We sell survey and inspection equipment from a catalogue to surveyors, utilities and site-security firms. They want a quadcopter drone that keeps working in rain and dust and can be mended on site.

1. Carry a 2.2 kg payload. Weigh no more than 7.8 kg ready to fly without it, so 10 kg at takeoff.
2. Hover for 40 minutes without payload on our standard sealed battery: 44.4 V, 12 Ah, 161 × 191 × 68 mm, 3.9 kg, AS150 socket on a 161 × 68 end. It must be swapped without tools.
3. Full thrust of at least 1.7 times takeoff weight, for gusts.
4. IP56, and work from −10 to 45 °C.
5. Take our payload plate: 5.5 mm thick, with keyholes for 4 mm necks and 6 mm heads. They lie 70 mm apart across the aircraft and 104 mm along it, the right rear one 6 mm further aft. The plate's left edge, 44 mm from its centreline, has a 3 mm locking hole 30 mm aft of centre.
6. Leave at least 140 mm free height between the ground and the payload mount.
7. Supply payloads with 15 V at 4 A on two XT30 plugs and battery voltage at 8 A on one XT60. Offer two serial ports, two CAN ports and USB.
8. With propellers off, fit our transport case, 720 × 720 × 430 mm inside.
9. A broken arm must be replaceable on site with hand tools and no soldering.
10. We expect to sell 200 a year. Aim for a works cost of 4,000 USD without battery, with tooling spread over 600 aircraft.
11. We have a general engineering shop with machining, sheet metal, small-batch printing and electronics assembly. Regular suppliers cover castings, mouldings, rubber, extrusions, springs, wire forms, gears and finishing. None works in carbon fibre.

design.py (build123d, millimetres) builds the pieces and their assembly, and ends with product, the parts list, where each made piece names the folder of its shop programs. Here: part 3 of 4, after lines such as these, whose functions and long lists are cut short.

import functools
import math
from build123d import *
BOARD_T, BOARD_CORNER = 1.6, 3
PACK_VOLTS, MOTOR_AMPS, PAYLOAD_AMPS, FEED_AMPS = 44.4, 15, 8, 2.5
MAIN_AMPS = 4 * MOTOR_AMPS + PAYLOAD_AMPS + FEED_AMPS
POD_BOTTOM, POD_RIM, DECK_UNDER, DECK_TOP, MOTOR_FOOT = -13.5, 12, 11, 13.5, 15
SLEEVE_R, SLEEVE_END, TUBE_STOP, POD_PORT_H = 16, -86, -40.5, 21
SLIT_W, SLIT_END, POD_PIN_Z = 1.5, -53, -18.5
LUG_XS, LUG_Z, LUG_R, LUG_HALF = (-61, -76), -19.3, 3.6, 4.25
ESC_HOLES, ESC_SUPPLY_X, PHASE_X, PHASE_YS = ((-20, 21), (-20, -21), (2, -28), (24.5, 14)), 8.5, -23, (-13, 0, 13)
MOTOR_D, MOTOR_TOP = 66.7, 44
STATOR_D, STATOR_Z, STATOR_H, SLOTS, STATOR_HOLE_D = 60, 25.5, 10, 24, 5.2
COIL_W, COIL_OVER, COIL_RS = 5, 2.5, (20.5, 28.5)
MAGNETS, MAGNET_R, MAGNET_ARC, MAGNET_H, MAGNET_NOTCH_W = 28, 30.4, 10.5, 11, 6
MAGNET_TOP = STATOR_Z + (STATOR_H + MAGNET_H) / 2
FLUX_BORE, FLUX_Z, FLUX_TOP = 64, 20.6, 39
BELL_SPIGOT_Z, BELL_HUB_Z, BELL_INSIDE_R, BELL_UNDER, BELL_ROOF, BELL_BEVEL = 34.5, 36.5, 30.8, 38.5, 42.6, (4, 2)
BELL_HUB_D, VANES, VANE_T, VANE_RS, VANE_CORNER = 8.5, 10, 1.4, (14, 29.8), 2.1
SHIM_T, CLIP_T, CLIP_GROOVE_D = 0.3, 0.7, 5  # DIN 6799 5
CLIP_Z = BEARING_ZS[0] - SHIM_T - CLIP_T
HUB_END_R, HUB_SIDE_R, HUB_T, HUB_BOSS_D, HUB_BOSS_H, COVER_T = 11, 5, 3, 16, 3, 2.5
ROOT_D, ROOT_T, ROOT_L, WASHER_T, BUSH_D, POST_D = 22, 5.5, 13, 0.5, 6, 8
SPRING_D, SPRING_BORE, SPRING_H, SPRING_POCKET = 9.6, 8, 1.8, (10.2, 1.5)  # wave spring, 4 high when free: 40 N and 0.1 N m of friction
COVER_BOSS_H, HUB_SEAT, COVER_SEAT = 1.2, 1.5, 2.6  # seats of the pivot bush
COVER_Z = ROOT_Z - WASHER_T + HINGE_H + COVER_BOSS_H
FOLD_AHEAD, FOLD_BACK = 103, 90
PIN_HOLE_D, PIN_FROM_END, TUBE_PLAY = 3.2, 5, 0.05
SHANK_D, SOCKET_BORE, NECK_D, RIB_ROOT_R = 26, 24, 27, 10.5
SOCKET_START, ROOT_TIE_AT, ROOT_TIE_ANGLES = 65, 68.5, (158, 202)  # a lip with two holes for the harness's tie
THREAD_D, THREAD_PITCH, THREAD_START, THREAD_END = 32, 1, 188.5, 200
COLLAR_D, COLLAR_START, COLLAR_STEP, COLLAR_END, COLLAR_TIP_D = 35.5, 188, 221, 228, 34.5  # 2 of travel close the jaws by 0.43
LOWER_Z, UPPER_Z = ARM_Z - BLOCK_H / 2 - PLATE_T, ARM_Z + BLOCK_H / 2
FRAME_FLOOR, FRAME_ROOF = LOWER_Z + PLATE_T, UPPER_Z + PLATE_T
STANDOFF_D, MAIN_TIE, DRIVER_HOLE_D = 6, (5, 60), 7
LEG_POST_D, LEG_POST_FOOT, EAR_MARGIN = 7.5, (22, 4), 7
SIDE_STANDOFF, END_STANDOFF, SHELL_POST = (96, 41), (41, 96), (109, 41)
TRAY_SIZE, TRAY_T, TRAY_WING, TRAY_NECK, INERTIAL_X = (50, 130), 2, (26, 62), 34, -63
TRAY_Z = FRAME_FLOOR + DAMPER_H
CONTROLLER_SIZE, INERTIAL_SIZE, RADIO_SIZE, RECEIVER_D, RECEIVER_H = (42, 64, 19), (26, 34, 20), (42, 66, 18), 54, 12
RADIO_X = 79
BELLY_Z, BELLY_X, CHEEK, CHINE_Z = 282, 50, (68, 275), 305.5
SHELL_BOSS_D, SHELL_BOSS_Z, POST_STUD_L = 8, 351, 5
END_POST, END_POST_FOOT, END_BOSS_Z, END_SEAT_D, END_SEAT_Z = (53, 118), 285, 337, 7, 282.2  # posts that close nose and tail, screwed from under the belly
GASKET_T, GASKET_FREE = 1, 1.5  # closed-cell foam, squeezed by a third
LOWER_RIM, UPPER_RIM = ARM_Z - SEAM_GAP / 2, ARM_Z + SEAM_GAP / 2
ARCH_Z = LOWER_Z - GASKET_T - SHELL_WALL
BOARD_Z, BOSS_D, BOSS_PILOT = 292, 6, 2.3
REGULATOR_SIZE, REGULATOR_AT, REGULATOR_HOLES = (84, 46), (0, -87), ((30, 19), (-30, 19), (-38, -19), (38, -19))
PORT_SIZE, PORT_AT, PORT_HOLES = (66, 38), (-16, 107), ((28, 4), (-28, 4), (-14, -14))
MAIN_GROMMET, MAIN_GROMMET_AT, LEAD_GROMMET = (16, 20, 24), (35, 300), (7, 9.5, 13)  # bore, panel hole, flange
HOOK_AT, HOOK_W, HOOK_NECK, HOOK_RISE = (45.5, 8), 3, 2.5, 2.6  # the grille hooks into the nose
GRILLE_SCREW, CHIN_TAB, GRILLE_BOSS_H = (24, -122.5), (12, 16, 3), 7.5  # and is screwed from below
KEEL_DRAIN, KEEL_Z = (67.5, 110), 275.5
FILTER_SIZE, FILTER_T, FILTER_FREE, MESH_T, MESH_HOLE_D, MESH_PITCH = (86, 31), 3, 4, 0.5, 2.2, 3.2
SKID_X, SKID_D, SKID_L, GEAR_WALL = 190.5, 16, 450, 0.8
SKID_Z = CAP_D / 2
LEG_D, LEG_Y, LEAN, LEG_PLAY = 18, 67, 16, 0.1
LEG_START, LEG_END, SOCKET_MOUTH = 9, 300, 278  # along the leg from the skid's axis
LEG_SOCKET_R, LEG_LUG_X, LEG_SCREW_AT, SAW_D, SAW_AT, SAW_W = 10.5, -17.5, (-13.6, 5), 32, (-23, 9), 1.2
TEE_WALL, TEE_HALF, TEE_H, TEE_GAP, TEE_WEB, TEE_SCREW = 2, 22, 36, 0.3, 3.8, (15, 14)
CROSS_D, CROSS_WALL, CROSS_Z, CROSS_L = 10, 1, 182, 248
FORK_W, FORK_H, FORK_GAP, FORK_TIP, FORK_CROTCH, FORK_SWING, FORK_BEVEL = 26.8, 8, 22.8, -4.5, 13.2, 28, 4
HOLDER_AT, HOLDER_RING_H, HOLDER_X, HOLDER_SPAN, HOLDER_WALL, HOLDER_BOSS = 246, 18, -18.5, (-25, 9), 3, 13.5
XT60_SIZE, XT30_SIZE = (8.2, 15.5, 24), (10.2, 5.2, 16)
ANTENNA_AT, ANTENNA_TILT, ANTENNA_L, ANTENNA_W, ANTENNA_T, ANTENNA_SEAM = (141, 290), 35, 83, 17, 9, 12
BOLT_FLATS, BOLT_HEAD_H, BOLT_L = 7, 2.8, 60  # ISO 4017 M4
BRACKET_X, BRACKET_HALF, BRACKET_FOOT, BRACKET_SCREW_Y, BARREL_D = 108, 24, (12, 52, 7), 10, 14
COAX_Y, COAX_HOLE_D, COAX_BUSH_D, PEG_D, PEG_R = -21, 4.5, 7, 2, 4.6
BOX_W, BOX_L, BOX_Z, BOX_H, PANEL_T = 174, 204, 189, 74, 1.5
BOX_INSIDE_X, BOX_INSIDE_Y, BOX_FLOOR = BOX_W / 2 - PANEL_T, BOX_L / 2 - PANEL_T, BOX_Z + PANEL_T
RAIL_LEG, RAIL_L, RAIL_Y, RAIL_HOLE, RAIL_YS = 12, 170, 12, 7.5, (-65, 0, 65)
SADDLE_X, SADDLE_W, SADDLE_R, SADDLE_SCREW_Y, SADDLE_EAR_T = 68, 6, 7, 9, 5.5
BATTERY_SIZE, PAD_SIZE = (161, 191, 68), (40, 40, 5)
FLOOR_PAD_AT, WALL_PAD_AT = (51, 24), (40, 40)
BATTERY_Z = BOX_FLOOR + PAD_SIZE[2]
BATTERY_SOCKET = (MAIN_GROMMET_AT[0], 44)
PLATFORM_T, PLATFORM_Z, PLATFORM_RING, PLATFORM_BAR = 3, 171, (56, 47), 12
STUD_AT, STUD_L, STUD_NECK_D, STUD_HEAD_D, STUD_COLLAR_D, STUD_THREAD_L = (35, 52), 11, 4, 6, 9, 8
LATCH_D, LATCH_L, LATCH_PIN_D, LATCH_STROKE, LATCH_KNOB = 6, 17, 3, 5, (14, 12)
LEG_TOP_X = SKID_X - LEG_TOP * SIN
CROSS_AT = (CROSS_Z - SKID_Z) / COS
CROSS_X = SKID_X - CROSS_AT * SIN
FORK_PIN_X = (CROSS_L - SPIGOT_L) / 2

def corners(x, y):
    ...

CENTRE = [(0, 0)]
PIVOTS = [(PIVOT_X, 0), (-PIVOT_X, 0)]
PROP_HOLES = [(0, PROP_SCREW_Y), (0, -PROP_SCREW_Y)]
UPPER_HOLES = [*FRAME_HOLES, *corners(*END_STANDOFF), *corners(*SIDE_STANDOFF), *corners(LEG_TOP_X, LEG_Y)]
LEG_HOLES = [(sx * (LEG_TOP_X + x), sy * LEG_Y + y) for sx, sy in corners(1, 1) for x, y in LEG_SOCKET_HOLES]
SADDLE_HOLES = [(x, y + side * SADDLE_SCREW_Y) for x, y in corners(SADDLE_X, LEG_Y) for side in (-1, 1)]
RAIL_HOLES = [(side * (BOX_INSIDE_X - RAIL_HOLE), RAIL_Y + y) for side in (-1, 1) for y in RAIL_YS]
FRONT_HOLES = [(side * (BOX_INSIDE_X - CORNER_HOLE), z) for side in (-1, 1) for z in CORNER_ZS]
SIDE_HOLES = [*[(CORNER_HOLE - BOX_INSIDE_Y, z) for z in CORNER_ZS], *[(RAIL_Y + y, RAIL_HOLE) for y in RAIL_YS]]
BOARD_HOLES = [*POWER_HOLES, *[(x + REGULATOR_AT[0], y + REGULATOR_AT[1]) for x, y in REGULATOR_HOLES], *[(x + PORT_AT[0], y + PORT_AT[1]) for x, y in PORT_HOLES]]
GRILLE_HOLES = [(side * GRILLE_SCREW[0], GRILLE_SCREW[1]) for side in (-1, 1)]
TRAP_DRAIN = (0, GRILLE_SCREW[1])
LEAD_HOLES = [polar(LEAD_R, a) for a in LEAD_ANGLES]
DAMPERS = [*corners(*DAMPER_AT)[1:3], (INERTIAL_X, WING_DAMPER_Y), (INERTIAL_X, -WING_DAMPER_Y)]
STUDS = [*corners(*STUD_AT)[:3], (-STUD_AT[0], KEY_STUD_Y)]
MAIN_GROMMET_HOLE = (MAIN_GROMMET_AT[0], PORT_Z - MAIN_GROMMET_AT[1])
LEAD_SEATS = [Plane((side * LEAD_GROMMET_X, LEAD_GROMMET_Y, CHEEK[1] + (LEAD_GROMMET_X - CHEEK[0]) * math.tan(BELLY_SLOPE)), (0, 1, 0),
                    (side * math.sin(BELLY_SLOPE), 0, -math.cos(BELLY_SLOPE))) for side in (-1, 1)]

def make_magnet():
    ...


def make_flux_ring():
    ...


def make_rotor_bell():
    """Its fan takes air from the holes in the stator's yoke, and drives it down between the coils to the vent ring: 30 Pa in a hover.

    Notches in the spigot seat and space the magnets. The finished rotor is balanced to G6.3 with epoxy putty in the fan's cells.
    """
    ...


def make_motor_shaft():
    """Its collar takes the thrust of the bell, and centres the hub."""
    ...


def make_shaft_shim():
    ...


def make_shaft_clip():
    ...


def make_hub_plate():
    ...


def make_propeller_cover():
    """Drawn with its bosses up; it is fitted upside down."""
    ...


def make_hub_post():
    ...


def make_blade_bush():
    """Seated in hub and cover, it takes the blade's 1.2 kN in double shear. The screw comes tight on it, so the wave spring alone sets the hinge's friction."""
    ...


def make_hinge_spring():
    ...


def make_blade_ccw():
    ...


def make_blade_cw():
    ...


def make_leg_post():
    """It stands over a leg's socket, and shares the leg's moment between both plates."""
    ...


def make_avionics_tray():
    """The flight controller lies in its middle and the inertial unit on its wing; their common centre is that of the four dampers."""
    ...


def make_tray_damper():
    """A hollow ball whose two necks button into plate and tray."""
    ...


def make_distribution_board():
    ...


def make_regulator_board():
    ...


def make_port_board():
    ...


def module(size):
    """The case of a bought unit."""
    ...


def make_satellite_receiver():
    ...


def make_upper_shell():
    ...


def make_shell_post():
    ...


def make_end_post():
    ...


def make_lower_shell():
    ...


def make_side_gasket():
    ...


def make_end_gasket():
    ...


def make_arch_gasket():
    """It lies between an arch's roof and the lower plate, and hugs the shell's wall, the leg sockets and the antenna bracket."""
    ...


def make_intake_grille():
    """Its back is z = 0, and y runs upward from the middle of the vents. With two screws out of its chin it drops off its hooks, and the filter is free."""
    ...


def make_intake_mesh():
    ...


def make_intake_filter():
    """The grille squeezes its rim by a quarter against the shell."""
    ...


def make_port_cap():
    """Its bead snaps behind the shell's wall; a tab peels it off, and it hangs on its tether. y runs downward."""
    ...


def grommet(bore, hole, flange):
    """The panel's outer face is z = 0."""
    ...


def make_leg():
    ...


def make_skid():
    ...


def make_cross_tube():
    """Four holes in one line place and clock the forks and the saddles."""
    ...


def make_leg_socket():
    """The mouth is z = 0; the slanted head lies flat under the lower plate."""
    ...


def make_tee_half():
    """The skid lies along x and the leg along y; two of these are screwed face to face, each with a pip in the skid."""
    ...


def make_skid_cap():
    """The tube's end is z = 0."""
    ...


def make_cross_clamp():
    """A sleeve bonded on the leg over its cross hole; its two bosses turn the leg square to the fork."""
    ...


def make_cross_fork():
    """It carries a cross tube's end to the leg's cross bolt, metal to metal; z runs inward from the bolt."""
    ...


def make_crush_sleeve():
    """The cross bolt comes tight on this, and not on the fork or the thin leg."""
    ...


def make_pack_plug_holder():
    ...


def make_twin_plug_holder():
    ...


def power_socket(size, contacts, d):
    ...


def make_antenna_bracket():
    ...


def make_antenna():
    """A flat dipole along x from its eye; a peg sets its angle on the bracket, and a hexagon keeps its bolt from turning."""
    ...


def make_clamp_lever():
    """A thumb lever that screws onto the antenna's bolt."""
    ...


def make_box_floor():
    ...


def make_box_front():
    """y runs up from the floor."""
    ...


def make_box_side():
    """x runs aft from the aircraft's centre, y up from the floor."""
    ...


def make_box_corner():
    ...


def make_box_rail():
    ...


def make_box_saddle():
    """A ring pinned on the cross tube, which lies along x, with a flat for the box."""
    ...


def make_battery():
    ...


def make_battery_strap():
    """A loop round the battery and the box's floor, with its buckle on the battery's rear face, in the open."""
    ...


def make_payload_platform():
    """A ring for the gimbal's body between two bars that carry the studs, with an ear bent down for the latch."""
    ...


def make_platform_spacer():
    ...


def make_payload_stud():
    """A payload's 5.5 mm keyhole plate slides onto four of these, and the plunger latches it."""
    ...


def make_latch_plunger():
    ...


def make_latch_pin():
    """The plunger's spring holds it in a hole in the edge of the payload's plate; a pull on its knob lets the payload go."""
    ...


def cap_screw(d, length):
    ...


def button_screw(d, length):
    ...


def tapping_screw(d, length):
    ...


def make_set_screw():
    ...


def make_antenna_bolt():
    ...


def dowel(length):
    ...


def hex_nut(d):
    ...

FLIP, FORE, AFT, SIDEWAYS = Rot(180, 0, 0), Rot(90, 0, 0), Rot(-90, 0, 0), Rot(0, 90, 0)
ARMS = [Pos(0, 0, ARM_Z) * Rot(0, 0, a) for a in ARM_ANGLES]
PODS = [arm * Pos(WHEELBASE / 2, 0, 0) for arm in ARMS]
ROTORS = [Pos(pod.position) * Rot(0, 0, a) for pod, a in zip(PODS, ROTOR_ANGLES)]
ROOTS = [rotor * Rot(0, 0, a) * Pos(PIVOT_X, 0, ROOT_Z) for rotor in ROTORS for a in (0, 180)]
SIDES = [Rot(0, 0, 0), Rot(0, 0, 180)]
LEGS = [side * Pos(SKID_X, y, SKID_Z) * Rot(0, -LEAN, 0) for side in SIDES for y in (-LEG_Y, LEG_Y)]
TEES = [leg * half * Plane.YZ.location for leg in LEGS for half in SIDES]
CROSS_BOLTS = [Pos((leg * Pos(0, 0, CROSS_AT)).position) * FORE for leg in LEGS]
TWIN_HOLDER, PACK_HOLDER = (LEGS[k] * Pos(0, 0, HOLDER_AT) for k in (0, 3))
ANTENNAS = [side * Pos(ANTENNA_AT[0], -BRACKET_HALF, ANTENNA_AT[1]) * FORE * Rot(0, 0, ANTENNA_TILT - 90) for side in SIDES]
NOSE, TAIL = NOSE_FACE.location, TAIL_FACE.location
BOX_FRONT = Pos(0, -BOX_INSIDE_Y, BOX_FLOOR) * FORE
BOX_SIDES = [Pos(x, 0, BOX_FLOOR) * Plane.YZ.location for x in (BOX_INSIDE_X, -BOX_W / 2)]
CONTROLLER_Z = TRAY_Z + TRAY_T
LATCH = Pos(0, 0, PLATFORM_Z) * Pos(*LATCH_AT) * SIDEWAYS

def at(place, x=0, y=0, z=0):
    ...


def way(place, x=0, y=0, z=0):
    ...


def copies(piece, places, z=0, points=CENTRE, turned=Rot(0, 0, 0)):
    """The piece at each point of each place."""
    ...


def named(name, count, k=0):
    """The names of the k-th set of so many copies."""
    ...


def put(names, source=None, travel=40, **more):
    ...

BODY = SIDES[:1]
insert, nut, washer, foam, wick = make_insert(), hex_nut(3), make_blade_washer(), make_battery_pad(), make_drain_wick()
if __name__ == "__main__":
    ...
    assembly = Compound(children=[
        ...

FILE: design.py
        *copies(make_rotor_bell(), ROTORS),  # Rotor bell
        *copies(make_flux_ring(), ROTORS, FLUX_Z),  # Rotor flux ring
        *copies(make_magnet(), [rotor * Rot(0, 0, k * 360 / MAGNETS - MAGNET_ARC / 2) for rotor in ROTORS for k in range(MAGNETS)], MAGNET_TOP - MAGNET_H),  # Magnet
        *copies(make_motor_shaft(), ROTORS),  # Motor shaft
        *copies(make_shaft_shim(), ROTORS, CLIP_Z + CLIP_T),  # Shaft shim
        *copies(make_shaft_clip(), ROTORS, CLIP_Z),  # Shaft clip

        *copies(make_hub_plate(), ROTORS, MOTOR_TOP),  # Hub plate
        *copies(make_hub_post(), ROTORS, MOTOR_TOP + HUB_T, PROP_HOLES),  # Hub post
        *copies(make_propeller_cover(), ROTORS, COVER_Z + COVER_T, CENTRE, FLIP),  # Hub cover
        *copies(button_screw(3, 22), ROTORS, COVER_Z + COVER_T, PROP_HOLES),  # Hub screw, thread lock
        *copies(button_screw(4, 16), ROTORS, COVER_Z + COVER_T, PIVOTS),  # Pivot screw, thread lock
        *copies(make_blade_bush(), ROOTS, -WASHER_T - HUB_SEAT),  # Pivot bush
        *[root * Pos(0, 0, z) * washer for root in ROOTS for z in (-WASHER_T, ROOT_T)],  # Friction washer
        *copies(make_hinge_spring(), ROOTS, ROOT_T + WASHER_T + SPRING_H, CENTRE, FLIP),  # Hinge spring
        *copies(make_blade_ccw(), ROOTS[0:2] + ROOTS[4:6]),  # Propeller blade CCW
        *copies(make_blade_cw(), ROOTS[2:4] + ROOTS[6:8]),  # Propeller blade CW

        *copies(make_tray_damper(), BODY, FRAME_FLOOR, DAMPERS),  # Tray damper
        Pos(0, 0, TRAY_Z) * make_avionics_tray(),  # Avionics tray
        Pos(0, 0, CONTROLLER_Z) * module(CONTROLLER_SIZE),  # Flight controller
        Pos(INERTIAL_X, 0, CONTROLLER_Z) * module(INERTIAL_SIZE),  # Inertial unit
        Pos(RADIO_X, 0, FRAME_FLOOR) * module(RADIO_SIZE),  # Radio
        Pos(0, 0, FRAME_ROOF) * make_satellite_receiver(),  # Satellite receiver
        Pos(0, 0, BOARD_Z) * make_distribution_board(),  # Distribution board
        Pos(*REGULATOR_AT, BOARD_Z) * make_regulator_board(),  # Regulator board
        Pos(*PORT_AT, BOARD_Z) * make_port_board(),  # Port board
        *copies(tapping_screw(2.9, 9.5), BODY, BOARD_Z + BOARD_T, BOARD_HOLES),  # Board screw

        make_lower_shell(),  # Lower shell
        make_upper_shell(),  # Upper shell
        *copies(make_side_gasket(), SIDES, LOWER_RIM),  # Side gasket
        *copies(make_end_gasket(), SIDES, LOWER_RIM),  # End gasket
        *copies(make_arch_gasket(), SIDES, LOWER_Z - GASKET_T),  # Arch gasket
        *copies(insert, BODY, SHELL_BOSS_Z + 1, corners(*SHELL_POST), FLIP),  # Insert
        *copies(make_shell_post(), BODY, FRAME_FLOOR, corners(*SHELL_POST)),  # Shell post
        *copies(button_screw(3, 8), BODY, ARCH_Z, corners(*SHELL_POST), FLIP),  # Shell screw, nylon patch
        *copies(make_end_post(), BODY, END_POST_FOOT, corners(*END_POST)),  # End post
        *copies(button_screw(3, 8), BODY, END_SEAT_Z, corners(*END_POST), FLIP),  # Shell screw, nylon patch
        *copies(wick, BODY, KEEL_Z, corners(*KEEL_DRAIN)),  # Drain wick
        *copies(wick, BODY, BELLY_Z, [TRAP_DRAIN]),  # Drain wick
        NOSE * make_intake_grille(),  # Intake grille
        NOSE * Pos(0, 0, FILTER_T) * make_intake_mesh(),  # Intake mesh
        NOSE * Pos(0, 0, FILTER_T - FILTER_FREE) * make_intake_filter(),  # Intake filter
        *copies(button_screw(3, 8), BODY, BELLY_Z - CHIN_TAB[2], GRILLE_HOLES, FLIP),  # Grille screw
        TAIL * Pos(PORT_AT[0], 0, 0) * make_port_cap(),  # Port cap
        TAIL * Pos(*MAIN_GROMMET_HOLE, 0) * grommet(*MAIN_GROMMET),  # Battery lead grommet
        *copies(grommet(*LEAD_GROMMET), [seat.location for seat in LEAD_SEATS]),  # Payload lead grommet

        *copies(make_antenna_bracket(), SIDES),  # Antenna bracket
        *copies(insert, SIDES, LOWER_Z, [(BRACKET_X, BRACKET_SCREW_Y), (BRACKET_X, -BRACKET_SCREW_Y)]),  # Insert
        *copies(button_screw(3, 8), BODY, FRAME_FLOOR, corners(BRACKET_X, BRACKET_SCREW_Y)),  # Bracket screw, thread lock
        *copies(make_antenna(), ANTENNAS),  # Antenna
        *copies(make_antenna_bolt(), ANTENNAS, ANTENNA_T - BOLT_HEAD_H),  # Antenna bolt, nylon patch
        *[side * Pos(ANTENNA_AT[0], BRACKET_HALF, ANTENNA_AT[1]) * SIDES[1] * FORE * make_clamp_lever() for side in SIDES],  # Clamp lever

        *copies(make_leg_socket(), LEGS, SOCKET_MOUTH),  # Leg socket
        *copies(make_leg_post(), SIDES, FRAME_FLOOR, corners(LEG_TOP_X, LEG_Y)[1:3]),  # Leg post

        *copies(button_screw(3, 12), BODY, FRAME_FLOOR + LEG_POST_FOOT[1], LEG_HOLES),  # Leg socket screw, thread lock
        *copies(cap_screw(3, 8), LEGS, SOCKET_MOUTH + LEG_SCREW_AT[1], [(LEG_SCREW_AT[0], 0.25 - LUG_HALF)], FORE),  # Leg clamp screw, thread lock
        *copies(make_leg(), LEGS, LEG_START),  # Leg tube
        *copies(make_cross_clamp(), LEGS, CROSS_AT),  # Cross clamp
        *copies(make_cross_fork(), SIDES, CROSS_Z, corners(CROSS_X, LEG_Y)[1:3], Rot(0, -90, 0)),  # Cross fork
        *copies(dowel(CROSS_D), BODY, CROSS_Z, [(x, y + CROSS_D / 2) for x, y in corners(FORK_PIN_X, LEG_Y)], FORE),  # Fork pin
        *copies(dowel(2 * SADDLE_R), BODY, CROSS_Z, [(x, y + SADDLE_R) for x, y in corners(SADDLE_X, LEG_Y)], FORE),  # Saddle pin
        *copies(make_crush_sleeve(), CROSS_BOLTS, -FORK_W / 2),  # Crush sleeve
        *copies(button_screw(3, 30), CROSS_BOLTS, FORK_W / 2),  # Cross bolt, thread lock
        *copies(nut, CROSS_BOLTS, -FORK_W / 2, CENTRE, FLIP),  # Cross nut
        *copies(make_cross_tube(), BODY, CROSS_Z, [(-CROSS_L / 2, -LEG_Y), (-CROSS_L / 2, LEG_Y)], SIDEWAYS),  # Cross tube
        *copies(make_tee_half(), TEES),  # Tee half
        *copies(cap_screw(3, 10), TEES[::2], TEE_WEB, corners(*TEE_SCREW)[2:]),  # Tee screw, thread lock
        *copies(nut, TEES[1::2], TEE_WEB, corners(*TEE_SCREW)[2:], Rot(0, 0, 30)),  # Tee nut
        *copies(make_skid(), SIDES, SKID_Z, [(SKID_X, -SKID_L / 2)], Rot(0, -LEAN, 0) * AFT),  # Skid
        *copies(make_skid_cap(), SIDES, SKID_Z, [(SKID_X, -SKID_L / 2), (-SKID_X, -SKID_L / 2)], AFT),  # Skid cap
        PACK_HOLDER * make_pack_plug_holder(),  # XT60 holder
        TWIN_HOLDER * make_twin_plug_holder(),  # XT30 holder
        *copies(insert, [PACK_HOLDER, TWIN_HOLDER], 0, [(HOLDER_BOSS, 0)], SIDEWAYS),  # Insert
        *copies(make_set_screw(), [PACK_HOLDER, TWIN_HOLDER], 0, [(LEG_D / 2 + 5, 0)], SIDEWAYS),  # Holder set screw, thread lock
        PACK_HOLDER * Pos(HOLDER_X, 0, HOLDER_SPAN[0]) * power_socket(XT60_SIZE, [(0, -3.6), (0, 3.6)], 3.5),  # XT60 outlet
        *copies(power_socket(XT30_SIZE, [(-2.5, 0), (2.5, 0)], 2), [TWIN_HOLDER], HOLDER_SPAN[0], [(HOLDER_X, s * XT30_SIZE[1] / 2) for s in (-1, 1)]),  # XT30 outlet

        *copies(make_box_saddle(), BODY, CROSS_Z, corners(SADDLE_X, LEG_Y)),  # Box saddle
        *copies(tapping_screw(2.2, 6.5), BODY, BOX_FLOOR, SADDLE_HOLES),  # Saddle screw
        Pos(0, 0, BOX_Z) * make_box_floor(),  # Box floor
        BOX_FRONT * make_box_front(),  # Box front
        *copies(make_box_side(), BOX_SIDES),  # Box side
        *copies(make_box_corner(), [Pos(-BOX_INSIDE_X, -BOX_INSIDE_Y, 0), Pos(BOX_INSIDE_X, -BOX_INSIDE_Y, 0) * Rot(0, 0, 90)], BOX_FLOOR),  # Box corner
        *copies(make_box_rail(), [Pos(0, RAIL_Y, 0) * side for side in SIDES], BOX_FLOOR, [(-BOX_INSIDE_X, RAIL_L / 2)], FORE),  # Box rail
        *copies(button_screw(2.5, 4), BODY, BOX_Z, RAIL_HOLES, FLIP),  # Box screw, thread lock
        *copies(button_screw(2.5, 4), BOX_SIDES[:1], PANEL_T, SIDE_HOLES),  # Box screw, thread lock
        *copies(button_screw(2.5, 4), BOX_SIDES[1:], 0, SIDE_HOLES, FLIP),  # Box screw, thread lock
        *copies(button_screw(2.5, 4), [BOX_FRONT], PANEL_T, FRONT_HOLES),  # Box screw, thread lock
        *copies(foam, BODY, BOX_FLOOR, corners(*FLOOR_PAD_AT)),  # Foam pad
        *copies(foam, BOX_SIDES[:1], -PAD_SIZE[2], corners(*WALL_PAD_AT)[2:]),  # Foam pad
        *copies(foam, BOX_SIDES[1:], PANEL_T, corners(*WALL_PAD_AT)[2:]),  # Foam pad
        *copies(foam, [BOX_FRONT], -PAD_SIZE[2], corners(*WALL_PAD_AT)[2:]),  # Foam pad
        Pos(0, 0, BATTERY_Z) * make_battery(),  # Battery
        make_battery_strap(),  # Strap
        Pos(0, 0, PLATFORM_Z) * make_payload_platform(),  # Payload platform
        *copies(make_platform_spacer(), BODY, PLATFORM_Z + PLATFORM_T, STUDS),  # Platform spacer
        *copies(button_screw(3, 8), BODY, BOX_FLOOR, STUDS),  # Platform screw, thread lock
        *copies(make_payload_stud(), BODY, PLATFORM_Z, STUDS),  # Payload stud
        LATCH * make_latch_plunger(),  # Latch plunger
        LATCH * make_latch_pin(),  # Latch pin
        LATCH * Pos(0, 0, PLATFORM_T) * hex_nut(LATCH_D),  # Latch lock nut
        *copies(insert, PODS, POD_PIN_Z, [(TUBE_STOP - PIN_FROM_END, 0)], FLIP),  # Insert
        *copies(insert, BODY, END_BOSS_Z + 1, corners(*END_POST), FLIP),  # Insert
        *copies(insert, BODY, BELLY_Z, GRILLE_HOLES, FLIP),  # Insert
    ])

    # ---- Pieces
    AL, HARD_AL, NYLON, SINTERED, LAMINATE, STAINLESS = "aluminium 6061-T6", "aluminium 7075-T6", "PA6-GF30", "PA12", "phenolic laminate", "stainless steel 303"
    ANODISED, RED, BLACK, CARBON, WHITE = "#1b1b1d anodised aluminium", "#c8202e anodised aluminium", "#1c1c1e plastic", "#141515 plastic", "#f3f3f6 plastic"
    LOCKED, PATCHED = ", thread lock", ", nylon patch"

    def made(folder, material, finish, *threads):
        return {"folder": folder, "material": material, "finish": finish, **({"threads": list(threads)} if threads else {})}

    def unit(name, material, finish, grams, *threads):
        return {"bought": name, "material": material, "finish": finish, "grams": grams, **({"threads": list(threads)} if threads else {})}

    def thread(male, d, pitch, start, end):
        return {"male": male, "d": d, "pitch": pitch, "from": [0, 0, start], "to": [0, 0, end]}

    STATOR_NAME = "wound stator of brushless outrunner motor 6010, 130 rpm/V, 44.4 V, 15 A, sensorless"
    LATCH_NAME = "stainless index plunger M6 with pull knob and return spring, pin 3, stroke 5"
    pieces = {
        "Lower plate": made("lower_plate", HARD_AL, ANODISED), "Upper plate": made("upper_plate", HARD_AL, ANODISED),
        "Standoff": made("standoff", AL, RED), "Root block": made("root_block", AL, ANODISED),
        "Root socket": made("root_socket", AL, ANODISED, thread(True, THREAD_D, THREAD_PITCH, THREAD_END, THREAD_START)),
        "Arm collar": made("arm_collar", AL, ANODISED, thread(False, THREAD_D, THREAD_PITCH, COLLAR_START, THREAD_END + 3)),
        "Arm seal": made("arm_seal", "silicone", "black rubber"), "Arm tube": made("arm_tube", HARD_AL, ANODISED),
        "Pod housing": made("pod_housing", NYLON, BLACK), "Light lens": made("light_lens", "PC", "#dcdcdc plastic"),
        "Vent ring": made("vent_ring", AL, RED), "Controller sink": made("controller_sink", AL, ANODISED), "Pod O-ring": {"bought": "ORING 68x1"},
        "Motor O-ring": {"bought": "ORING 39x1"}, "Drain wick": made("drain_wick", "felt", "#3a3a3a fabric"), "Compression limiter": made("motor_limiter", HARD_AL, "aluminium"),
        "Thermal pad": made("thermal_pad", "silicone", "#8fa3b8 plastic"), "Controller board": made("controller_board", "FR4", "green"),
        "Motor base": made("motor_base", AL, ANODISED), "Bearing spacer": made("bearing_spacer", AL, "aluminium"), "Shaft spacer": made("shaft_spacer", AL, "aluminium"),
        "Bearing outer ring": {"bought": "BEARING 696"}, "Bearing inner ring": {"bought": "BEARING 696"},
        "Stator": unit(STATOR_NAME, "steel", "#3d5a4c paint", 78), "Stator winding": unit(STATOR_NAME, "copper", "copper", 30),
        "Rotor bell": made("rotor_bell", AL, ANODISED), "Rotor flux ring": made("flux_ring", "mild steel S235", "black paint"),
        "Magnet": unit("neodymium arc magnet N42SH, 11 x 5.7 x 1.6", "steel", "nickel", 0.74),
        "Motor shaft": made("motor_shaft", "stainless steel 420", "stainless steel"),
        "Shaft shim": unit("stainless shim ring 6 x 9 x 0.3", "stainless steel", "stainless steel", 0.1), "Shaft clip": {"bought": "DIN6799 5"},
        "Hub plate": made("hub_plate", AL, ANODISED), "Hub cover": made("propeller_cover", AL, ANODISED), "Hub post": made("hub_post", AL, "aluminium"),
        "Pivot bush": made("blade_bush", STAINLESS, "stainless steel"), "Friction washer": made("blade_washer", "PET", "white plastic"),
        "Hinge spring": {**unit("crest-to-crest wave spring with shim ends for a 10 bore, free height 4, 18 N/mm", "stainless steel", "stainless steel", 0.25), "flexible": True},
        "Propeller blade CCW": made("blade_ccw", NYLON, "#38393c plastic"),
        "Propeller blade CW": made("blade_cw", NYLON, "#38393c plastic"),
        "Tray damper": unit("silicone damper ball 12 x 8, 30 Shore A, 0.8 N/mm, for 6 mm holes", "silicone", "black rubber", 0.6),
        "Avionics tray": made("avionics_tray", LAMINATE, CARBON),
        "Flight controller": unit("flight controller with inertial unit and barometer, 12 V 5 W", "aluminium", "#55585c paint", 66),
        "Inertial unit": unit("inertial measurement unit, CAN, 5 V 1 W", "aluminium", "#55585c paint", 40),
        "Radio": unit("digital radio link 2.4 GHz, air unit, 12 V 8 W", "aluminium", "#3b3d40 paint", 70),
        "Satellite receiver": unit("GNSS receiver with compass, CAN, 5 V 0.5 W", "ABS", "#2a2a2c plastic", 35),
        "Distribution board": made("distribution_board", "FR4", "green"), "Regulator board": made("regulator_board", "FR4", "green"), "Port board": made("port_board", "FR4", "green"),
        "Lower shell": made("lower_shell", "PC-ABS", WHITE), "Upper shell": made("upper_shell", "PC-ABS", WHITE),
        "Shell post": made("shell_post", AL, RED, thread(True, 3, 0.5, SHELL_BOSS_Z - FRAME_FLOOR + POST_STUD_L, SHELL_BOSS_Z - FRAME_FLOOR + 1)),
        "End post": made("end_post", AL, RED, thread(True, 3, 0.5, END_BOSS_Z - END_POST_FOOT + POST_STUD_L, END_BOSS_Z - END_POST_FOOT + 1)),
        "Side gasket": made("side_gasket", "foam", "#e6e6ea plastic"), "End gasket": made("end_gasket", "foam", "#e6e6ea plastic"),
        "Arch gasket": made("arch_gasket", "foam", "#303030 plastic"),
        "Intake grille": made("intake_grille", SINTERED, BLACK), "Intake mesh": made("intake_mesh", "aluminium 5052-H32", ANODISED),
        "Intake filter": made("intake_filter", "foam", "#0c0c0c plastic"), "Port cap": made("port_cap", "silicone", "black rubber"),
        "Battery lead grommet": unit("EPDM grommet, bore 16, panel hole 20", "rubber", "black rubber", 1.1),
        "Payload lead grommet": unit("EPDM grommet, bore 7, panel hole 9.5", "rubber", "black rubber", 0.4),
        "Antenna bracket": made("antenna_bracket", SINTERED, BLACK), "Clamp lever": made("clamp_lever", AL, RED),
        "Antenna": unit("flat dipole antenna 2.4 GHz with coaxial lead", "ABS", BLACK, 10),
        "Leg post": made("leg_post", HARD_AL, RED),
        "Leg socket": made("leg_socket", AL, ANODISED), "Leg tube": made("leg", HARD_AL, ANODISED), "Cross clamp": made("cross_clamp", SINTERED, BLACK),
        "Cross tube": made("cross_tube", HARD_AL, ANODISED), "Tee half": made("tee_half", NYLON, BLACK), "Skid": made("skid", HARD_AL, ANODISED),
        "Skid cap": made("skid_cap", "rubber EPDM", "black rubber"), "Crush sleeve": made("crush_sleeve", STAINLESS, "stainless steel"),
        "Cross fork": made("cross_fork", HARD_AL, ANODISED), "Fork pin": {"bought": "ISO2338 2x10", "finish": "stainless steel"}, "Saddle pin": {"bought": "ISO2338 2x14", "finish": "stainless steel"},
        "XT60 holder": made("pack_plug_holder", SINTERED, BLACK), "XT30 holder": made("twin_plug_holder", SINTERED, BLACK),
        "XT60 outlet": unit("XT60H female connector with sheath", "PA6", "#e8a81c plastic", 4), "XT30 outlet": unit("XT30U female connector", "PA6", "#e8a81c plastic", 1),
        "Box saddle": made("box_saddle", SINTERED, BLACK), "Box floor": made("box_floor", "aluminium 5052-H32", ANODISED), "Box front": made("box_front", LAMINATE, CARBON),
        "Box side": made("box_side", LAMINATE, CARBON), "Box corner": made("box_corner", AL, ANODISED), "Box rail": made("box_rail", AL, ANODISED),
        "Foam pad": made("battery_pad", "foam", "#303030 plastic"),
        "Battery": unit("lithium polymer battery pack 12S, 44.4 V 12 Ah, with management, protection, fuse and thermistor", "ABS", "#4a3a34 plastic", 3900),
        "Strap": {**unit("hook-and-loop strap 25 x 700 with buckle", "fabric", "#2c2c2c plastic", 14), "flexible": True},
        "Payload platform": made("payload_platform", "aluminium 5052-H32", ANODISED),
        "Platform spacer": made("platform_spacer", AL, ANODISED, thread(False, 3, 0.5, 0, BOX_Z - PLATFORM_Z - PLATFORM_T)),
        "Payload stud": made("payload_stud", HARD_AL, ANODISED, thread(True, 3, 0.5, STUD_THREAD_L, 1)),
        "Latch plunger": unit(LATCH_NAME, "stainless steel", "stainless steel", 2.5, thread(True, LATCH_D, 1, 0, LATCH_L)), "Latch pin": unit(LATCH_NAME, "stainless steel", BLACK, 2.5),
        "Insert": {"bought": "INSERT M3x4"}, "Cross bolt" + LOCKED: {"bought": "ISO7380 M3x30", "finish": "stainless steel"},
        **{name: {"bought": size, "finish": "stainless steel"} for name, size in (
            ("Pod clamp screw" + LOCKED, "ISO4762 M3x12"), ("Leg clamp screw" + LOCKED, "ISO4762 M3x8"), ("Controller screw" + LOCKED, "ISO4762 M2x6"),
            ("Lower plate screw" + LOCKED, "ISO7380 M3x8"), ("Upper plate screw" + LOCKED, "ISO7380 M3x8"), ("Motor screw" + LOCKED, "ISO7380 M3x10"),
            ("Leg socket screw" + LOCKED, "ISO7380 M3x12"), ("Platform screw" + LOCKED, "ISO7380 M3x8"), ("Shell screw" + PATCHED, "ISO7380 M3x8"), ("Bracket screw" + LOCKED, "ISO7380 M3x8"),
            ("Board screw", "TAPPING 2.9x9.5"), ("Grille screw", "ISO7380 M3x8"), ("Saddle screw", "TAPPING 2.2x6.5"),
            ("Pod clamp nut", "ISO4032 M3"), ("Cross nut", "ISO4032 M3"), ("Latch lock nut", "ISO4035 M6"))},
        **{name: {"bought": size, "finish": "blackened stainless steel"} for name, size in (
            ("Locating screw" + LOCKED, "ISO7380 M3x5"), ("Sink screw" + LOCKED, "ISO4762 M2.5x8"), ("Hub screw" + LOCKED, "ISO7380 M3x22"), ("Pivot screw" + LOCKED, "ISO7380 M4x16"),
            ("Tee screw" + LOCKED, "ISO4762 M3x10"), ("Box screw" + LOCKED, "ISO7380 M2.5x4"), ("Antenna bolt" + PATCHED, "ISO4017 M4x60"), ("Holder set screw" + LOCKED, "ISO4026 M3x5"),
            ("Pod locating screw" + LOCKED, "ISO7380 M3x6"), ("Tee nut", "ISO4032 M3"))},
    }

    # ---- Powertrains: bodies, joints and the groups that are built aside
    ABOVE, BELOW, FRONT, BEHIND, LEFT, RIGHT = [0, 0, 1], [0, 0, -1], [0, -1, 0], [0, 1, 0], [-1, 0, 0], [1, 0, 0]
    bodies, joints, stops, joins, drives, aside, arm_steps, propeller_steps = {"airframe": ["Lower plate-1"]}, [], [], [], [], [], [], []
    for k, arm in enumerate(ARMS):
        n, outward, hand = k + 1, way(arm, 1), (1, -1)[k % 2]
        blades = named("Propeller blade " + ("CCW", "CW")[k % 2], 2, k // 2)
        inner, outer, washers, posts = named("Bearing inner ring", 2, k), named("Bearing outer ring", 2, k), named("Friction washer", 4, k), named("Hub post", 2, k)
        magnets, hub_screws, pivot_screws = named("Magnet", MAGNETS, k), named("Hub screw" + LOCKED, 2, k), named("Pivot screw" + LOCKED, 2, k)
        springs, limiters = named("Hinge spring", 2, k), named("Compression limiter", 4, k)
        bodies[f"rotor {n}"] = [*[f"{name}-{n}" for name in ("Rotor bell", "Rotor flux ring", "Motor shaft", "Shaft spacer", "Shaft shim", "Shaft clip", "Hub plate", "Hub cover")],
                                *magnets, *inner, *posts, *washers, *springs, *hub_screws, *pivot_screws, *named("Pivot bush", 2, k)]
        joints.append({"name": f"rotor {n}", "type": "hinge", "on": "airframe", "moves": f"rotor {n}", "at": at(PODS[k], z=STATOR_Z), "axis": [0, 0, hand]})
        drives.append({"joint": f"rotor {n}", "by": [f"Stator-{n}", f"Rotor flux ring-{n}"], "rated": 1.14, "peak": 1.52, "speed": 5770 * 6})  # at 15 A, at 20 A, unloaded
        for j, name in enumerate(blades):
            body = f"blade {n}{'ab'[j]}"
            bodies[body] = [name]
            joints.append({"name": "fold " + body[6:], "type": "hinge", "on": f"rotor {n}", "moves": body, "at": at(ROOTS[2 * k + j]), "axis": [0, 0, hand],
                           "range": [-FOLD_BACK, FOLD_AHEAD], "holds_by": [washers[2 * j + 1], name]})
            stops += [{"joint": "fold " + body[6:], "at": angle, "between": [name, posts[(j + k + other) % 2]]} for angle, other in ((-FOLD_BACK, 1), (FOLD_AHEAD, 0))]
        joins += [*[[ring, f"Motor base-{n}", "press"] for ring in outer], *[[ring, f"Motor shaft-{n}", "press"] for ring in inner],  # the journal is a js5 push fit
                  [f"Stator-{n}", f"Motor base-{n}", "glue"], [f"Motor shaft-{n}", f"Rotor bell-{n}", "press"],
                  [f"Rotor flux ring-{n}", f"Rotor bell-{n}", "glue"], *[[magnet, f"Rotor flux ring-{n}", "glue"] for magnet in magnets],
                  [f"Thermal pad-{n}", f"Controller sink-{n}", "glue"],  # adhesive on one side
                  [f"Drain wick-{n}", f"Controller sink-{n}", "press"], *[[limiter, f"Pod housing-{n}", "press"] for limiter in limiters],
                  [f"Insert-{n + 10}", f"Pod housing-{n}", "press"],  # knurled and set hot
                  [f"Light lens-{n}", f"Pod housing-{n}", "glue"], [f"Vent ring-{n}", f"Pod housing-{n}", "glue"], [f"Pod housing-{n}", f"Arm tube-{n}", "clamp"],
                  [f"Root socket-{n}", f"Arm tube-{n}", "clamp"], [f"Root socket-{n}", f"Root block-{n}", "glue"], [f"Arm seal-{n}", f"Root socket-{n}", "press"]]
        aside += [
            {"group": f"bell {n}", "steps": [put(f"Rotor bell-{n}"), put(f"Motor shaft-{n}", ABOVE), put(f"Rotor flux ring-{n}", BELOW), put(magnets, BELOW)]},
            # The press pushes on the shaft's end, against a hollow anvil under the lower inner ring
            {"group": f"motor {n}", "steps": [put(f"Motor base-{n}"), put([outer[1], inner[1]], BELOW), put(f"Bearing spacer-{n}", BELOW), put(f"Shaft spacer-{n}", BELOW),
                                              put([outer[0], inner[0]], BELOW), put([f"Stator-{n}", f"Stator winding-{n}"], ABOVE), put(f"@bell {n}", ABOVE),
                                              put(f"Shaft shim-{n}", BELOW), put(f"Shaft clip-{n}", way(ROTORS[k], -1), 45)]},
            {"group": f"sink {n}", "steps": [put(f"Controller sink-{n}"), put([f"Thermal pad-{n}", f"Drain wick-{n}", f"Pod O-ring-{n}"], ABOVE)]},
            # The leads are soldered to the loose board; the arm is run up and its joints are inspected before the sink shuts the pod
            {"group": f"arm {n}", "steps": [
                put(f"Pod housing-{n}"), put([f"Insert-{n + 10}", *limiters], BELOW), put(f"Arm tube-{n}", way(arm, -1), 60), put(f"Pod locating screw{LOCKED}-{n}", BELOW, 12),
                put(named("Pod clamp screw" + LOCKED, 2, k), way(arm, y=1), 20), put(named("Pod clamp nut", 2, k), way(arm, y=-1), 20), put(f"Light lens-{n}", outward),
                put([f"Vent ring-{n}", f"Motor O-ring-{n}"], ABOVE), put(f"@motor {n}", ABOVE), put(named("Motor screw" + LOCKED, 4, k), BELOW),
                put(f"Controller board-{n}", BELOW), put(named("Controller screw" + LOCKED, 4, k), BELOW), put(f"@sink {n}", BELOW), put(named("Sink screw" + LOCKED, 4, k), BELOW)]},
            {"group": f"root {n}", "steps": [put(f"Root socket-{n}"), put(f"Arm seal-{n}", way(arm, -1), 70)]},
            # The two blades of a propeller are paired to 0.05 g
            {"group": f"propeller {n}", "steps": [put(f"Hub plate-{n}"), put(named("Pivot bush", 2, k) + posts, ABOVE), put(washers[::2], ABOVE), put(blades, ABOVE),
                                                  put(washers[1::2], ABOVE), put(springs, ABOVE), put(f"Hub cover-{n}", ABOVE), put(pivot_screws, ABOVE)]}]
        # The collar is run on loose with thread lock, and tightened once the tube is in
        arm_steps += [put(f"Arm collar-{n}", outward, 50), put(f"@arm {n}", outward, 60), put(f"Locating screw{LOCKED}-{n + 4}", BELOW, 12)]
        propeller_steps += [put(f"@propeller {n}", ABOVE), put(hub_screws, ABOVE)]

    # ---- Airframe
    bodies["latch"] = ["Latch pin-1"]
    joints.append({"name": "latch", "type": "slide", "on": "airframe", "moves": "latch", "at": at(LATCH), "axis": RIGHT, "range": [0, LATCH_STROKE], "holds_by": "hand"})
    end_inserts, grille_inserts, shell_wicks = named("Insert", 18)[14:], named("Insert", 20)[18:], named("Drain wick", 9)[4:]
    joins += [*[[name, "Upper shell-1", "press"] for name in named("Insert", 4) + end_inserts], *[[f"Insert-{5 + k}", f"Antenna bracket-{k // 2 + 1}", "press"] for k in range(4)],
              *[[name, "Lower shell-1", "press"] for name in grille_inserts + shell_wicks],
              ["Flight controller-1", "Avionics tray-1", "glue"], ["Inertial unit-1", "Avionics tray-1", "glue"],  # adhesive pads
              ["Radio-1", "Lower plate-1", "glue"],  # heat-conducting tape
              ["Satellite receiver-1", "Upper plate-1", "glue"], ["Port cap-1", "Lower shell-1", "snap"],
              *[[f"Leg socket-{n}", f"Leg tube-{n}", "clamp"] for n in range(1, 5)],
              *[[f"Tee half-{2 * k + 1}", f"Leg tube-{k + 1}", "clamp"] for k in range(4)], ["Strap-1", "Box floor-1", "tie"],
              *[[name, "Lower shell-1", "glue"] for name in named("Side gasket", 2) + named("End gasket", 2) + named("Arch gasket", 2)],
              *[[f"Skid cap-{n}", f"Skid-{skid}", "press"] for n, skid in enumerate((1, 2, 2, 1), 1)],
              *[[f"Cross clamp-{n}", f"Leg tube-{n}", "glue"] for n in range(1, 5)],
              *[[f"Cross fork-{n}", f"Cross tube-{cross}", "glue"] for n, cross in enumerate((1, 2, 2, 1), 1)],
              *[[f"{pin}-{k + 1}", f"Cross tube-{k // 2 + 1}", "glue"] for pin in ("Fork pin", "Saddle pin") for k in range(4)],
              *[[f"Box saddle-{k + 1}", f"Cross tube-{k // 2 + 1}", "glue"] for k in range(4)],
              ["Insert-9", "XT60 holder-1", "press"], ["Insert-10", "XT30 holder-1", "press"],
              ["XT60 outlet-1", "XT60 holder-1", "glue"], *[[name, "XT30 holder-1", "glue"] for name in named("XT30 outlet", 2)],
              *[[f"Foam pad-{n}", panel, "glue"] for n, panel in enumerate(4 * ["Box floor-1"] + 2 * ["Box side-1"] + 2 * ["Box side-2"] + 2 * ["Box front-1"], 1)]]
    lower_screws, box_screws, pads = named("Lower plate screw" + LOCKED, 20), named("Box screw" + LOCKED, 20), named("Foam pad", 10)
    holder_steps = {k: [put(f"@{kind}", way(LEGS[k], z=1), 85), put(f"Holder set screw{LOCKED}-{n}", way(LEGS[k], 1), 10)] for k, kind, n in ((3, "XT60", 1), (0, "XT30", 2))}
    # Shell posts and payload studs go in with thread lock, and the latch plunger is set flush with its ear
    order = [
        *aside,
        {"group": "frame", "steps": [
            put("Lower plate-1"), put(named("Root block", 4) + named("Standoff", 4, 1) + named("Tray damper", 4), ABOVE), put(lower_screws, BELOW),
            *[step for k, arm in enumerate(ARMS) for step in (put(f"@root {k + 1}", way(arm, 1), 70), put(f"Locating screw{LOCKED}-{k + 1}", way(arm, y=-1), 10))]]},
        {"group": "intake", "steps": [put("Intake grille-1"), put("Intake mesh-1", BEHIND), put("Intake filter-1", BEHIND)]},
        {"group": "canopy", "steps": [put("Upper shell-1"), put(named("Insert", 4) + end_inserts, BELOW), put(named("Shell post", 4) + named("End post", 4), BELOW)]},
        *[{"group": f"bracket {k + 1}", "steps": [put(f"Antenna bracket-{k + 1}"), put(named("Insert", 2, k + 2), ABOVE)]} for k in range(2)],
        *[{"group": kind, "steps": [put(f"{kind} holder-1"), put(f"Insert-{n}", way(place, 1))]} for kind, n, place in (("XT60", 9, PACK_HOLDER), ("XT30", 10, TWIN_HOLDER))],
        *[{"group": f"cross {k + 1}", "steps": [put(f"Cross tube-{k + 1}"), put(f"Box saddle-{(1, 4)[k]}", LEFT, 70), put(f"Box saddle-{(2, 3)[k]}", RIGHT, 70),
                                                put(f"Cross fork-{(4, 3)[k]}", LEFT), put(f"Cross fork-{(1, 2)[k]}", RIGHT),
                                                put(named("Saddle pin", 2, k) + named("Fork pin", 2, k), FRONT, 20)]} for k in range(2)],
        *[{"group": f"leg {k + 1}", "steps": [put(f"Leg tube-{k + 1}"), put(f"Cross clamp-{k + 1}", way(leg, z=1), 140), *holder_steps.get(k, [])]} for k, leg in enumerate(LEGS)],
        {"group": "plunger", "steps": [put(["Latch plunger-1", "Latch pin-1"]), put("Latch lock nut-1", LEFT)]},
        {"group": "platform", "steps": [put("Payload platform-1"), put("@plunger", RIGHT)]},
        {"group": "box", "steps": [
            put("Box floor-1"), put(named("Box rail", 2), ABOVE), put(box_screws[:6], BELOW), put("@cross 1", BELOW), put("@cross 2", BELOW), put(named("Saddle screw", 8), ABOVE),
            put(named("Platform spacer", 4), BELOW), put(named("Platform screw" + LOCKED, 4), ABOVE), put("@platform", BELOW), put(named("Payload stud", 4), BELOW),
            put(named("Box corner", 2), ABOVE), put(named("Box side", 2), ABOVE, 80), put(box_screws[6:11], RIGHT, 10), put(box_screws[11:16], LEFT, 10),
            put("Box front-1", FRONT), put(box_screws[16:], FRONT), put(pads, ABOVE, 80)]},
        put("Lower shell-1"), put(grille_inserts + shell_wicks, BELOW),
        put("Battery lead grommet-1", BEHIND, 10), *[put(f"Payload lead grommet-{k + 1}", way(seat.location, z=1), 10) for k, seat in enumerate(LEAD_SEATS)],
        put(["Distribution board-1", "Regulator board-1"], ABOVE, 50), put("Port board-1", path=[[0, -6, 0], [0, 0, 50]]), put(named("Board screw", len(BOARD_HOLES)), ABOVE, 50),
        put(named("Arch gasket", 2), ABOVE), put("@frame", ABOVE), put(named("Standoff", 4), ABOVE), put(named("Shell screw" + PATCHED, 4), BELOW),
        *[put(f"Leg socket-{k + 1}", way(leg, z=-1)) for k, leg in enumerate(LEGS)], put(named("Leg post", 4), ABOVE), put(named("Leg socket screw" + LOCKED, 12), ABOVE),
        put("@bracket 1", BELOW), put("@bracket 2", BELOW), put(named("Bracket screw" + LOCKED, 4), ABOVE),
        *[step for k, side in enumerate(SIDES) for step in (put(f"Antenna-{k + 1}", way(side, y=-1), 10), put(f"Antenna bolt{PATCHED}-{k + 1}", way(side, y=-1), 70),
                                                           put(f"Clamp lever-{k + 1}", way(side, y=1), 12))],
        *[put(f"@leg {k + 1}", way(leg, z=-1)) for k, leg in enumerate(LEGS)], put("@box", BELOW, 100),
        put(named("Crush sleeve", 4), FRONT), put(named("Cross bolt" + LOCKED, 4), FRONT), put(named("Cross nut", 4), BEHIND, 12),
        *[put(f"Leg clamp screw{LOCKED}-{k + 1}", way(leg, y=-1), 24) for k, leg in enumerate(LEGS)],
        put("XT60 outlet-1", way(PACK_HOLDER, z=-1), 25), *[put(name, way(TWIN_HOLDER, z=-1), 20) for name in named("XT30 outlet", 2)],
        *[put(f"Tee half-{2 * k + 2}", way(leg, -1), 20) for k, leg in enumerate(LEGS)], *[put(f"Skid-{k + 1}", way(LEGS[2 * k], 1), 30) for k in range(2)],
        *[step for k, leg in enumerate(LEGS) for step in (put(f"Tee half-{2 * k + 1}", way(leg, 1), 20), put(named("Tee screw" + LOCKED, 2, k), way(leg, 1), 20),
                                                         put(named("Tee nut", 2, k), way(leg, -1), 20))],
        put(named("Skid cap", 2), FRONT), put(named("Skid cap", 2, 1), BEHIND),
        *arm_steps,
        put("Avionics tray-1", ABOVE), put(["Inertial unit-1", "Radio-1"], ABOVE), put("Flight controller-1", ABOVE),
        put("Upper plate-1", ABOVE), put(named("Upper plate screw" + LOCKED, len(UPPER_HOLES)), ABOVE), put("Satellite receiver-1", ABOVE),
        put(named("Side gasket", 2) + named("End gasket", 2), ABOVE), put("@canopy", ABOVE, 80), put(named("Shell screw" + PATCHED, 12)[4:], BELOW, 12), put("Port cap-1", BEHIND),
        put("@intake", path=[[0, 0, -HOOK_RISE], [0, -30, 0]]), put(named("Grille screw", 2), BELOW, 12),
        *propeller_steps, put("Battery-1", BEHIND, 210), put("Strap-1", in_place="threaded"),
    ]

    # ---- Wiring
    # VBAT, 44.4 V, 70.5 A (4 x 15 + 8 + 2.5) and 90.5 A for seconds: battery > battery lead > distribution board. Pulling its spark-suppressing plug cuts all drives.
    #   Each motor, 15 A and 20 A peak: XT60 socket > arm harness > controller board in its pod > three stator leads; it has no brake or encoder.
    #   Payload, fused at 10 A: pack lead > XT60 outlet. Regulator board, fused at 5 A: regulator feed.
    # +15V, 4 A: regulator board > 15 V lead > two XT30 outlets.
    # +12V, 1.5 A: regulator board > avionics feed > flight controller > radio link > radio.
    # +5V, 1 A: flight controller > its links > inertial unit, satellite receiver and port board.
    # Each controller board makes its own 12 V and 3.3 V, lights its lens, and takes its throttle from the flight controller through the arm harness.
    POWER, REGULATOR, PORTS, CONTROLLER = "Distribution board-1", "Regulator board-1", "Port board-1", "Flight controller-1"
    FLANK, END, JACK_Z, DECK = CONTROLLER_SIZE[0] / 2, CONTROLLER_SIZE[1] / 2, CONTROLLER_Z + 9, BOARD_Z + BOARD_T

    def jack(on, ways, place, out, **more):
        return {"on": on, "by": f"JST GH {ways}", "at": place, "out": out, "row": [-out[1], out[0], 0], **more}

    def link(name, after, start, end, length, points, cores, gauge="AWG28", cover="twisted"):
        """A lead between two plugs, pin to pin; a core is net, colour and amps."""
        wires = [[core[0], f"a.{pin}", f"b.{pin}", f"{gauge} {core[1]}", core[2]] for pin, core in enumerate(cores, 1) if core]
        return {"name": name, "after": after, "ends": {"a": start, "b": end}, "runs": [{"via": ["a", length, *points, "b"], **({"cover": cover} if cover else {})}], "wires": wires}

    def signals(nets, colours=("yellow", "green", "blue", "white", "grey", "violet", "orange", "brown")):
        return [(net, colour, 0.05) for net, colour in zip(nets.split(), colours)]

    CAN_CORES = [("+5V", "red", 0.2), *signals("CAN_H CAN_L"), ("GND", "black", 0.2)]
    main_seat, (pack_seat, twin_seat) = TAIL * Pos(*MAIN_GROMMET_HOLE, 0), (seat.location for seat in LEAD_SEATS)
    pack_x, pack_z = BATTERY_SOCKET[0], BATTERY_Z + BATTERY_SOCKET[1]
    harnesses = [
        {"name": "Battery lead", "after": "Payload lead grommet-2",  # soldered to the board before this goes in
         "ends": {"board": {"board": POWER, "ref": "J1"},
                  "pack": {"on": "Battery-1", "by": "AS150", "at": [pack_x, BATTERY_SIZE[1] / 2 + 3, pack_z], "out": BEHIND, "row": RIGHT, "after": "Strap-1"}},
         "holds": {"tie": {"tie": "Lower plate-1", "at": [0, MAIN_TIE[1], LOWER_Z - 7.5], "along": BEHIND, "after": "@frame"},
                   "seal": {"by": "glue", "on": "Battery lead grommet-1", "at": at(main_seat), "along": BEHIND}},
         "runs": [["board", 55, "tie"], {"via": ["tie", 90, [pack_x / 2, 95, 304], "seal", 135, [pack_x, 176, 270], "pack"], "cover": "braid"}],
         "wires": [["VBAT", "board.1", "pack.2", "10 mm2 silicone red", MAIN_AMPS], ["GND", "board.2", "pack.1", "10 mm2 silicone black", MAIN_AMPS]]},
        {"name": "Pack lead", "after": "Board screw-1",
         "ends": {"board": {"board": POWER, "ref": "J6"},
                  "outlet": {"on": "XT60 outlet-1", "by": "solder", "at": at(PACK_HOLDER, HOLDER_X, 0, HOLDER_SPAN[0] + XT60_SIZE[2]), "out": way(PACK_HOLDER, z=1),
                             "row": BEHIND, "pitch": 7.2, "after": "XT30 outlet-2"}},
         "holds": {"seal": {"by": "glue", "on": "Payload lead grommet-1", "at": at(pack_seat), "along": way(pack_seat, z=1)}},
         "runs": [["board", 85, [-70, -16, DECK + 4], [-68, -48, DECK + 4], "seal", 48, "outlet"]],
         "wires": [["PAYLOAD", "board.2", "outlet.2", "AWG16 silicone red", PAYLOAD_AMPS], ["GND", "board.1", "outlet.1", "AWG16 silicone black", PAYLOAD_AMPS]]},
        {"name": "15 V lead", "after": "Board screw-1",
         "ends": {"board": {"board": REGULATOR, "ref": "J2"},
                  **{f"outlet{n}": {"on": f"XT30 outlet-{n}", "by": "solder", "at": at(TWIN_HOLDER, HOLDER_X, side * XT30_SIZE[1] / 2, HOLDER_SPAN[0] + XT30_SIZE[2]),
                                    "out": way(TWIN_HOLDER, z=1), "row": way(TWIN_HOLDER, 1), "pitch": 5, "after": "Tee half-2"} for n, side in ((1, -1), (2, 1))}},
         "holds": {"seal": {"by": "glue", "on": "Payload lead grommet-2", "at": at(twin_seat), "along": way(twin_seat, z=1)},
                   "fork": {"at": at(TWIN_HOLDER, HOLDER_X, 0, HOLDER_SPAN[1] + 4), "along": way(TWIN_HOLDER, z=-1)}},
         "runs": [["board", 55, [62, -84, DECK + 4], [68, -66, DECK + 1], "seal", 37, "fork", 22, "outlet1"], ["fork", 22, "outlet2"]],
         "wires": [wire for n in (1, 2) for wire in (["+15V", f"board.{n}", f"outlet{n}.2", "AWG20 silicone orange", 2], ["GND", f"board.{n + 2}", f"outlet{n}.1", "AWG20 silicone black", 2])]},
        link("Regulator feed", "Board screw-1", {"board": POWER, "ref": "J7"}, {"board": REGULATOR, "ref": "J1", "keyed": "both ends are wired alike"}, 90,
             [[-62, -30, DECK - 2], [-56, -53, DECK - 4], [-60, -76, DECK - 2]],
             [("FEED>VBAT", "red", FEED_AMPS), ("GND", "black", FEED_AMPS)], "AWG20 silicone"),
        link("Avionics feed", CONTROLLER, {"board": REGULATOR, "ref": "J3"}, jack(CONTROLLER, 6, [8, -END, JACK_Z], FRONT), 75, [[20, -74, TRAY_Z], [10, -56, JACK_Z + 1]],
             [*2 * [("+12V", "red", 0.75)], *signals("VOLTS"), None, *2 * [("GND", "black", 0.75)]], "AWG26"),
        link("Port link", CONTROLLER, {"board": PORTS, "ref": "J1"}, jack(CONTROLLER, 10, [-8, END, JACK_Z], BEHIND), 85, [[-15, 90, TRAY_Z], [-9, 62, JACK_Z]],
             [("+5V", "red", 0.5), *signals("TX1 RX1 TX2 RX2 CAN1_H CAN1_L CAN2_H CAN2_L"), ("GND", "black", 0.5)]),
        link("USB link", CONTROLLER, {"board": PORTS, "ref": "J2"}, jack(CONTROLLER, 4, [8, END, JACK_Z], BEHIND, keyed="by the lead's length"), 82, [[5, 90, TRAY_Z], [7, 62, JACK_Z]],
             [("VBUS", "red", 0.5), *signals("USB_D- USB_D+", ("white", "green")), ("GND", "black", 0.5)]),
        link("Radio link", CONTROLLER, jack(CONTROLLER, 5, [FLANK, 0, JACK_Z], RIGHT, keyed="both ends are wired alike"),
             jack("Radio-1", 5, [RADIO_X - RADIO_SIZE[0] / 2, 0, FRAME_FLOOR + 8], LEFT), 34, [],
             [("+12V", "red", 0.7), *signals("TX>RX RX>TX SBUS"), ("GND", "black", 0.7)]),
        link("Inertial link", CONTROLLER, jack(CONTROLLER, 4, [-FLANK, 0, JACK_Z], LEFT, keyed="by the lead's length"),
             jack("Inertial unit-1", 4, [INERTIAL_X + INERTIAL_SIZE[0] / 2, 0, JACK_Z], RIGHT), 27, [], CAN_CORES),

        link("Receiver link", "Satellite receiver-1", jack(CONTROLLER, 4, [-8, -END, JACK_Z], FRONT, keyed="by the lead's length"),
             {"on": "Satellite receiver-1", "by": "lead", "at": [0, -RECEIVER_D / 2, FRAME_ROOF + 4], "out": FRONT, "row": RIGHT, "pitch": 1}, 50, [[-4, -48, UPPER_Z - 2]], CAN_CORES),
    ]
    for k, (side, antenna) in enumerate(zip(SIDES, ANTENNAS)):
        y, top = (-20, 26)[k], FRAME_FLOOR + RADIO_SIZE[2]
        across = [82, "tape", 128, [-94, 22, top + 8]] if k else [46, [BRACKET_X - 4, COAX_Y, top]]
        tape = {"tape": {"by": "tape", "on": CONTROLLER, "at": [0, y, CONTROLLER_Z + CONTROLLER_SIZE[2] + 0.6], "along": LEFT}} if k else {}
        harnesses.append({
            "name": f"Antenna lead {k + 1}", "after": CONTROLLER,
            "ends": {"radio": {"on": "Radio-1", "by": "U.FL", "at": [RADIO_X, y, top], "out": ABOVE, "exit": way(side, 1), "keyed": "either socket serves either antenna"},
                     "antenna": {"on": f"Antenna-{k + 1}", "by": "lead", "at": at(antenna, 0.5 - ANTENNA_W / 2, 0, ANTENNA_T / 2), "out": way(antenna, -1)}},
            "holds": {**tape, "seal": {"by": "glue", "on": f"Antenna bracket-{k + 1}", "at": at(side, BRACKET_X, COAX_Y, LOWER_Z - 3), "along": BELOW}},
            "runs": [["radio", *across, "seal", 40, at(side, BRACKET_X + 8, COAX_Y - 2, ANTENNA_AT[1] + 8), "antenna"]],
            "cables": [{"kind": "coax", "d": 1.13, "from": "radio", "to": "antenna", "amps": 0.1}]})
    for k, (arm, pod) in enumerate(zip(ARMS, PODS)):
        n, drive, fitted, (sx, sy) = k + 1, f"Controller board-{k + 1}", f"Locating screw{LOCKED}-{k + 5}", corners(1, 1)[k]
        harnesses.append({
            "name": f"Arm harness {n}", "after": f"Motor screw{LOCKED}-{4 * n}",
            "ends": {"supply": {"board": drive, "ref": "J1"}, "signal": {"board": drive, "ref": "J2"},
                     "power": {"board": POWER, "ref": f"J{n + 1}", "after": fitted, "keyed": "all four sockets are wired alike"},
                     "service": {"board": POWER, "ref": f"J{n + 7}", "after": fitted, "keyed": "by the lead's length"},
                     "throttle": jack(CONTROLLER, 2, [sx * FLANK, sy * 24, JACK_Z], [sx, 0, 0], after=CONTROLLER, keyed="by the lead's length")},
            "holds": {"pod": {"at": at(pod, TUBE_STOP - 12), "along": way(arm, -1)},
                      "root": {"tie": f"Root socket-{n}", "at": at(arm, ROOT_TIE_AT, 0, SOCKET_BORE / 2 - 3.5), "along": way(arm, -1), "after": fitted}},
            "runs": [["supply", 75, at(pod, 0, -2, 2), at(pod, PHASE_X, -5, 2), "pod"], ["signal", 75, at(pod, 4, -19, 2), at(pod, PHASE_X, -8, -1), "pod"],
                     {"via": ["pod", 290, "root"], "cover": "twisted"},
                     ["root", 42, "power"], ["root", 70, [sx * 30, sy * 46, TRAY_Z], "service"], ["root", 45, "throttle"]],
            "wires": [["VBAT", "power.2", "supply.1", "AWG16 silicone red", MOTOR_AMPS], ["GND", "power.1", "supply.2", "AWG16 silicone black", MOTOR_AMPS],
                      ["THROTTLE", "throttle.1", "signal.1", "AWG28 orange", 0.01], ["GND", "throttle.2", "signal.2", "AWG28 brown", 0.01],
                      [f"TX{n}>SERVICE_TX", "service.1", "signal.3", "AWG28 grey", 0.01], [f"RX{n}>SERVICE_RX", "service.2", "signal.4", "AWG28 white", 0.01],
                      ["GND", "service.3", "signal.5", "AWG28 black", 0.01]]})
        harnesses += [{
            "name": f"Stator lead {n}{phase}", "after": f"Motor screw{LOCKED}-{4 * n}",
            "ends": {"coil": {"on": f"Stator winding-{n}", "by": "lead", "at": at(pod, *hole, STATOR_Z - COIL_OVER - 0.5), "out": BELOW}, "pad": {"board": drive, "ref": f"J{j}"}},
            "holds": {"seal": {"by": "glue", "on": f"Pod housing-{n}", "at": at(pod, *hole, DECK_TOP), "along": BELOW}},
            "runs": [["coil", 9, "seal", 80, at(pod, 16, hole[1], 6), at(pod, 0, y + bow, 6), at(pod, -15, y + 0.4 * bow, 3), "pad"]],
            "wires": [[f"PHASE_{phase}", "coil.1", "pad.1", "AWG16 silicone black", MOTOR_AMPS]]}
            for j, (phase, hole, y, bow) in enumerate(zip("UVW", LEAD_HOLES, PHASE_YS, (-8, 12, 10)), 3)]

    spin = {f"rotor {n}": 0 for n in range(1, 5)}
    folds = [joint["name"] for joint in joints if joint["name"].startswith("fold")]
    fan = at(ROTORS[0], sum(VANE_RS) / 2, 0, (BELL_UNDER + BELL_ROOF) / 2)
